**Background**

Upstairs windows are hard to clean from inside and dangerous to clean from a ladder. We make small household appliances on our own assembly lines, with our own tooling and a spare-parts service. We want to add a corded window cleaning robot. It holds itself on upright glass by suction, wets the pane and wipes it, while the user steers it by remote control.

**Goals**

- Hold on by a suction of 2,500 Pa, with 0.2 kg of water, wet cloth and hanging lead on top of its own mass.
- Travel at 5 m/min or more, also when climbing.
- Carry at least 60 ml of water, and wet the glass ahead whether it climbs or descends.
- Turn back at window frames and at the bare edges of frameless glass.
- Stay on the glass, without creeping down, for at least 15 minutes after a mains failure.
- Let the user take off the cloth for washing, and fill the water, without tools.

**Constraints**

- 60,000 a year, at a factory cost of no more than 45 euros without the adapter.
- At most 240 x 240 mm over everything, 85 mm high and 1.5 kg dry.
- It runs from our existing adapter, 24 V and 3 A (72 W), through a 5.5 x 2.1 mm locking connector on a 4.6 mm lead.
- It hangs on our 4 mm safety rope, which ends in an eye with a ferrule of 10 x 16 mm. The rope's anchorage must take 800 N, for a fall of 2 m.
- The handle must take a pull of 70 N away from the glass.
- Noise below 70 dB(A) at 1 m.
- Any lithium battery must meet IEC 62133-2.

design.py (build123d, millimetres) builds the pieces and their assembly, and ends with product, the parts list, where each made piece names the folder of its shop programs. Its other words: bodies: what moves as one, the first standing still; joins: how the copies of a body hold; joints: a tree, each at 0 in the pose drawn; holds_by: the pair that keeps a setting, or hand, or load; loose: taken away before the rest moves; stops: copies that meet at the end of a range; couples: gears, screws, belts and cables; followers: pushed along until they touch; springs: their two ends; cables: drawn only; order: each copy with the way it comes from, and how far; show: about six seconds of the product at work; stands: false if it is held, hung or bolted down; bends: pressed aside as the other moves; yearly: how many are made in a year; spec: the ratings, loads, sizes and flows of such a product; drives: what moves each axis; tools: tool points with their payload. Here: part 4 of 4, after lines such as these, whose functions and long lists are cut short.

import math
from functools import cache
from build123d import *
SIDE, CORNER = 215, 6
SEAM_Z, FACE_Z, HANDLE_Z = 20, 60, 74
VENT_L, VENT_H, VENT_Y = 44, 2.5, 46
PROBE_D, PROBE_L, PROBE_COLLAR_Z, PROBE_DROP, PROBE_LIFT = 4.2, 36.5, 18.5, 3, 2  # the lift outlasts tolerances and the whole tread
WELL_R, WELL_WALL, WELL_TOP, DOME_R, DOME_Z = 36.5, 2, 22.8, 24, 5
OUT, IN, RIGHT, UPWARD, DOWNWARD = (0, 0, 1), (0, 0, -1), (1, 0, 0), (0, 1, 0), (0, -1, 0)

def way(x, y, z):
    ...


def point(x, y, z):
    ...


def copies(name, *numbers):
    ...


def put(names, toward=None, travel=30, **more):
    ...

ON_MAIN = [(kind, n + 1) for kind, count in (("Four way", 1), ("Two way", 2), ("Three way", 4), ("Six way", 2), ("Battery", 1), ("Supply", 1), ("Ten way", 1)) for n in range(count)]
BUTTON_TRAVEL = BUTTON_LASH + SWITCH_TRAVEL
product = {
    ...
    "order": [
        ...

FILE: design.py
        put("@main board", OUT, 40), put(copies("Board screw", 1, 2, 3, 4), OUT), put("Pressure tube-1", OUT),
        put("Tank gasket-1", OUT), put("@water system", OUT, 50), put(copies("Tank screw", 1, 2), OUT, 45),
        put("@battery", OUT, 45), put(copies("Muffler", 1, 2, 3, 4), OUT),
        put(copies("Optical switch", 1, 2, 3, 4), OUT), put(copies("Corner screw", 9, 10, 11, 12), OUT),
        *[put(f"@corner {n}", IN, 40) for n in range(1, 5)], put(copies("Corner screw", *range(1, 9)), IN),
        *[put(f"{kind} plug-{n}", OUT) for kind, n in ON_MAIN],  # the last two while the cover lies beside the chassis
        put("@cover", OUT, 60), put(copies("Cover screw", 1, 2, 3, 4), IN, 55),
        put("Plate seal-1", IN), put(copies("Plate spring", 1, 2, 3, 4), IN), put("@plate", IN), put(copies("Stop screw", 1, 2, 3, 4), IN),
        put("Tank plug-1", IN), put("@cloth", IN), put("DC connector-1", UPWARD, 20),
    ],
    "show": [
        {"move": {"button": BUTTON_TRAVEL}, "seconds": 0.3},
        {"move": {"button": 0, "fan": 720}, "light": True, "seconds": 0.7},
        {"move": {"fan": 3600, "right track": -360, "left track": -360}, "seconds": 2, "steady": True},
        {"move": {"fan": 4320, "upper right probe": PROBE_DROP, "upper left probe": PROBE_DROP}, "seconds": 0.5, "steady": True},
        {"move": {"fan": 5400, "right track": -270, "left track": -270, "upper right probe": 0, "upper left probe": 0}, "seconds": 0.8, "steady": True},
        {"move": {"fan": 7920, "right track": -590, "left track": 50, "upper left roller": 360, "lower right roller": 360}, "seconds": 1.7, "steady": True},
    ],
    "stands": False,
    "spec": {
        "size": [SIDE, HANDLE_Z, None], "grams": 1300, "volts": 24, "watts": 72,
        "flows": [{"of": "air", "bar": 0.025, "in": point(0, 0, DOME_Z + 1), "out": point(SIDE / 2 - 1.5, VENT_Y, SEAM_Z + VENT_H / 2), "bore": 2}],
        # The hand pulls it off the glass against the suction; the rope catches a fall of 2 m.
        "loads": [{"on": "Handle cap-1", "newtons": 70, "way": way(*OUT)}, {"on": "Anchor pin-1", "newtons": 800, "way": way(*DOWNWARD)}],
    },
}
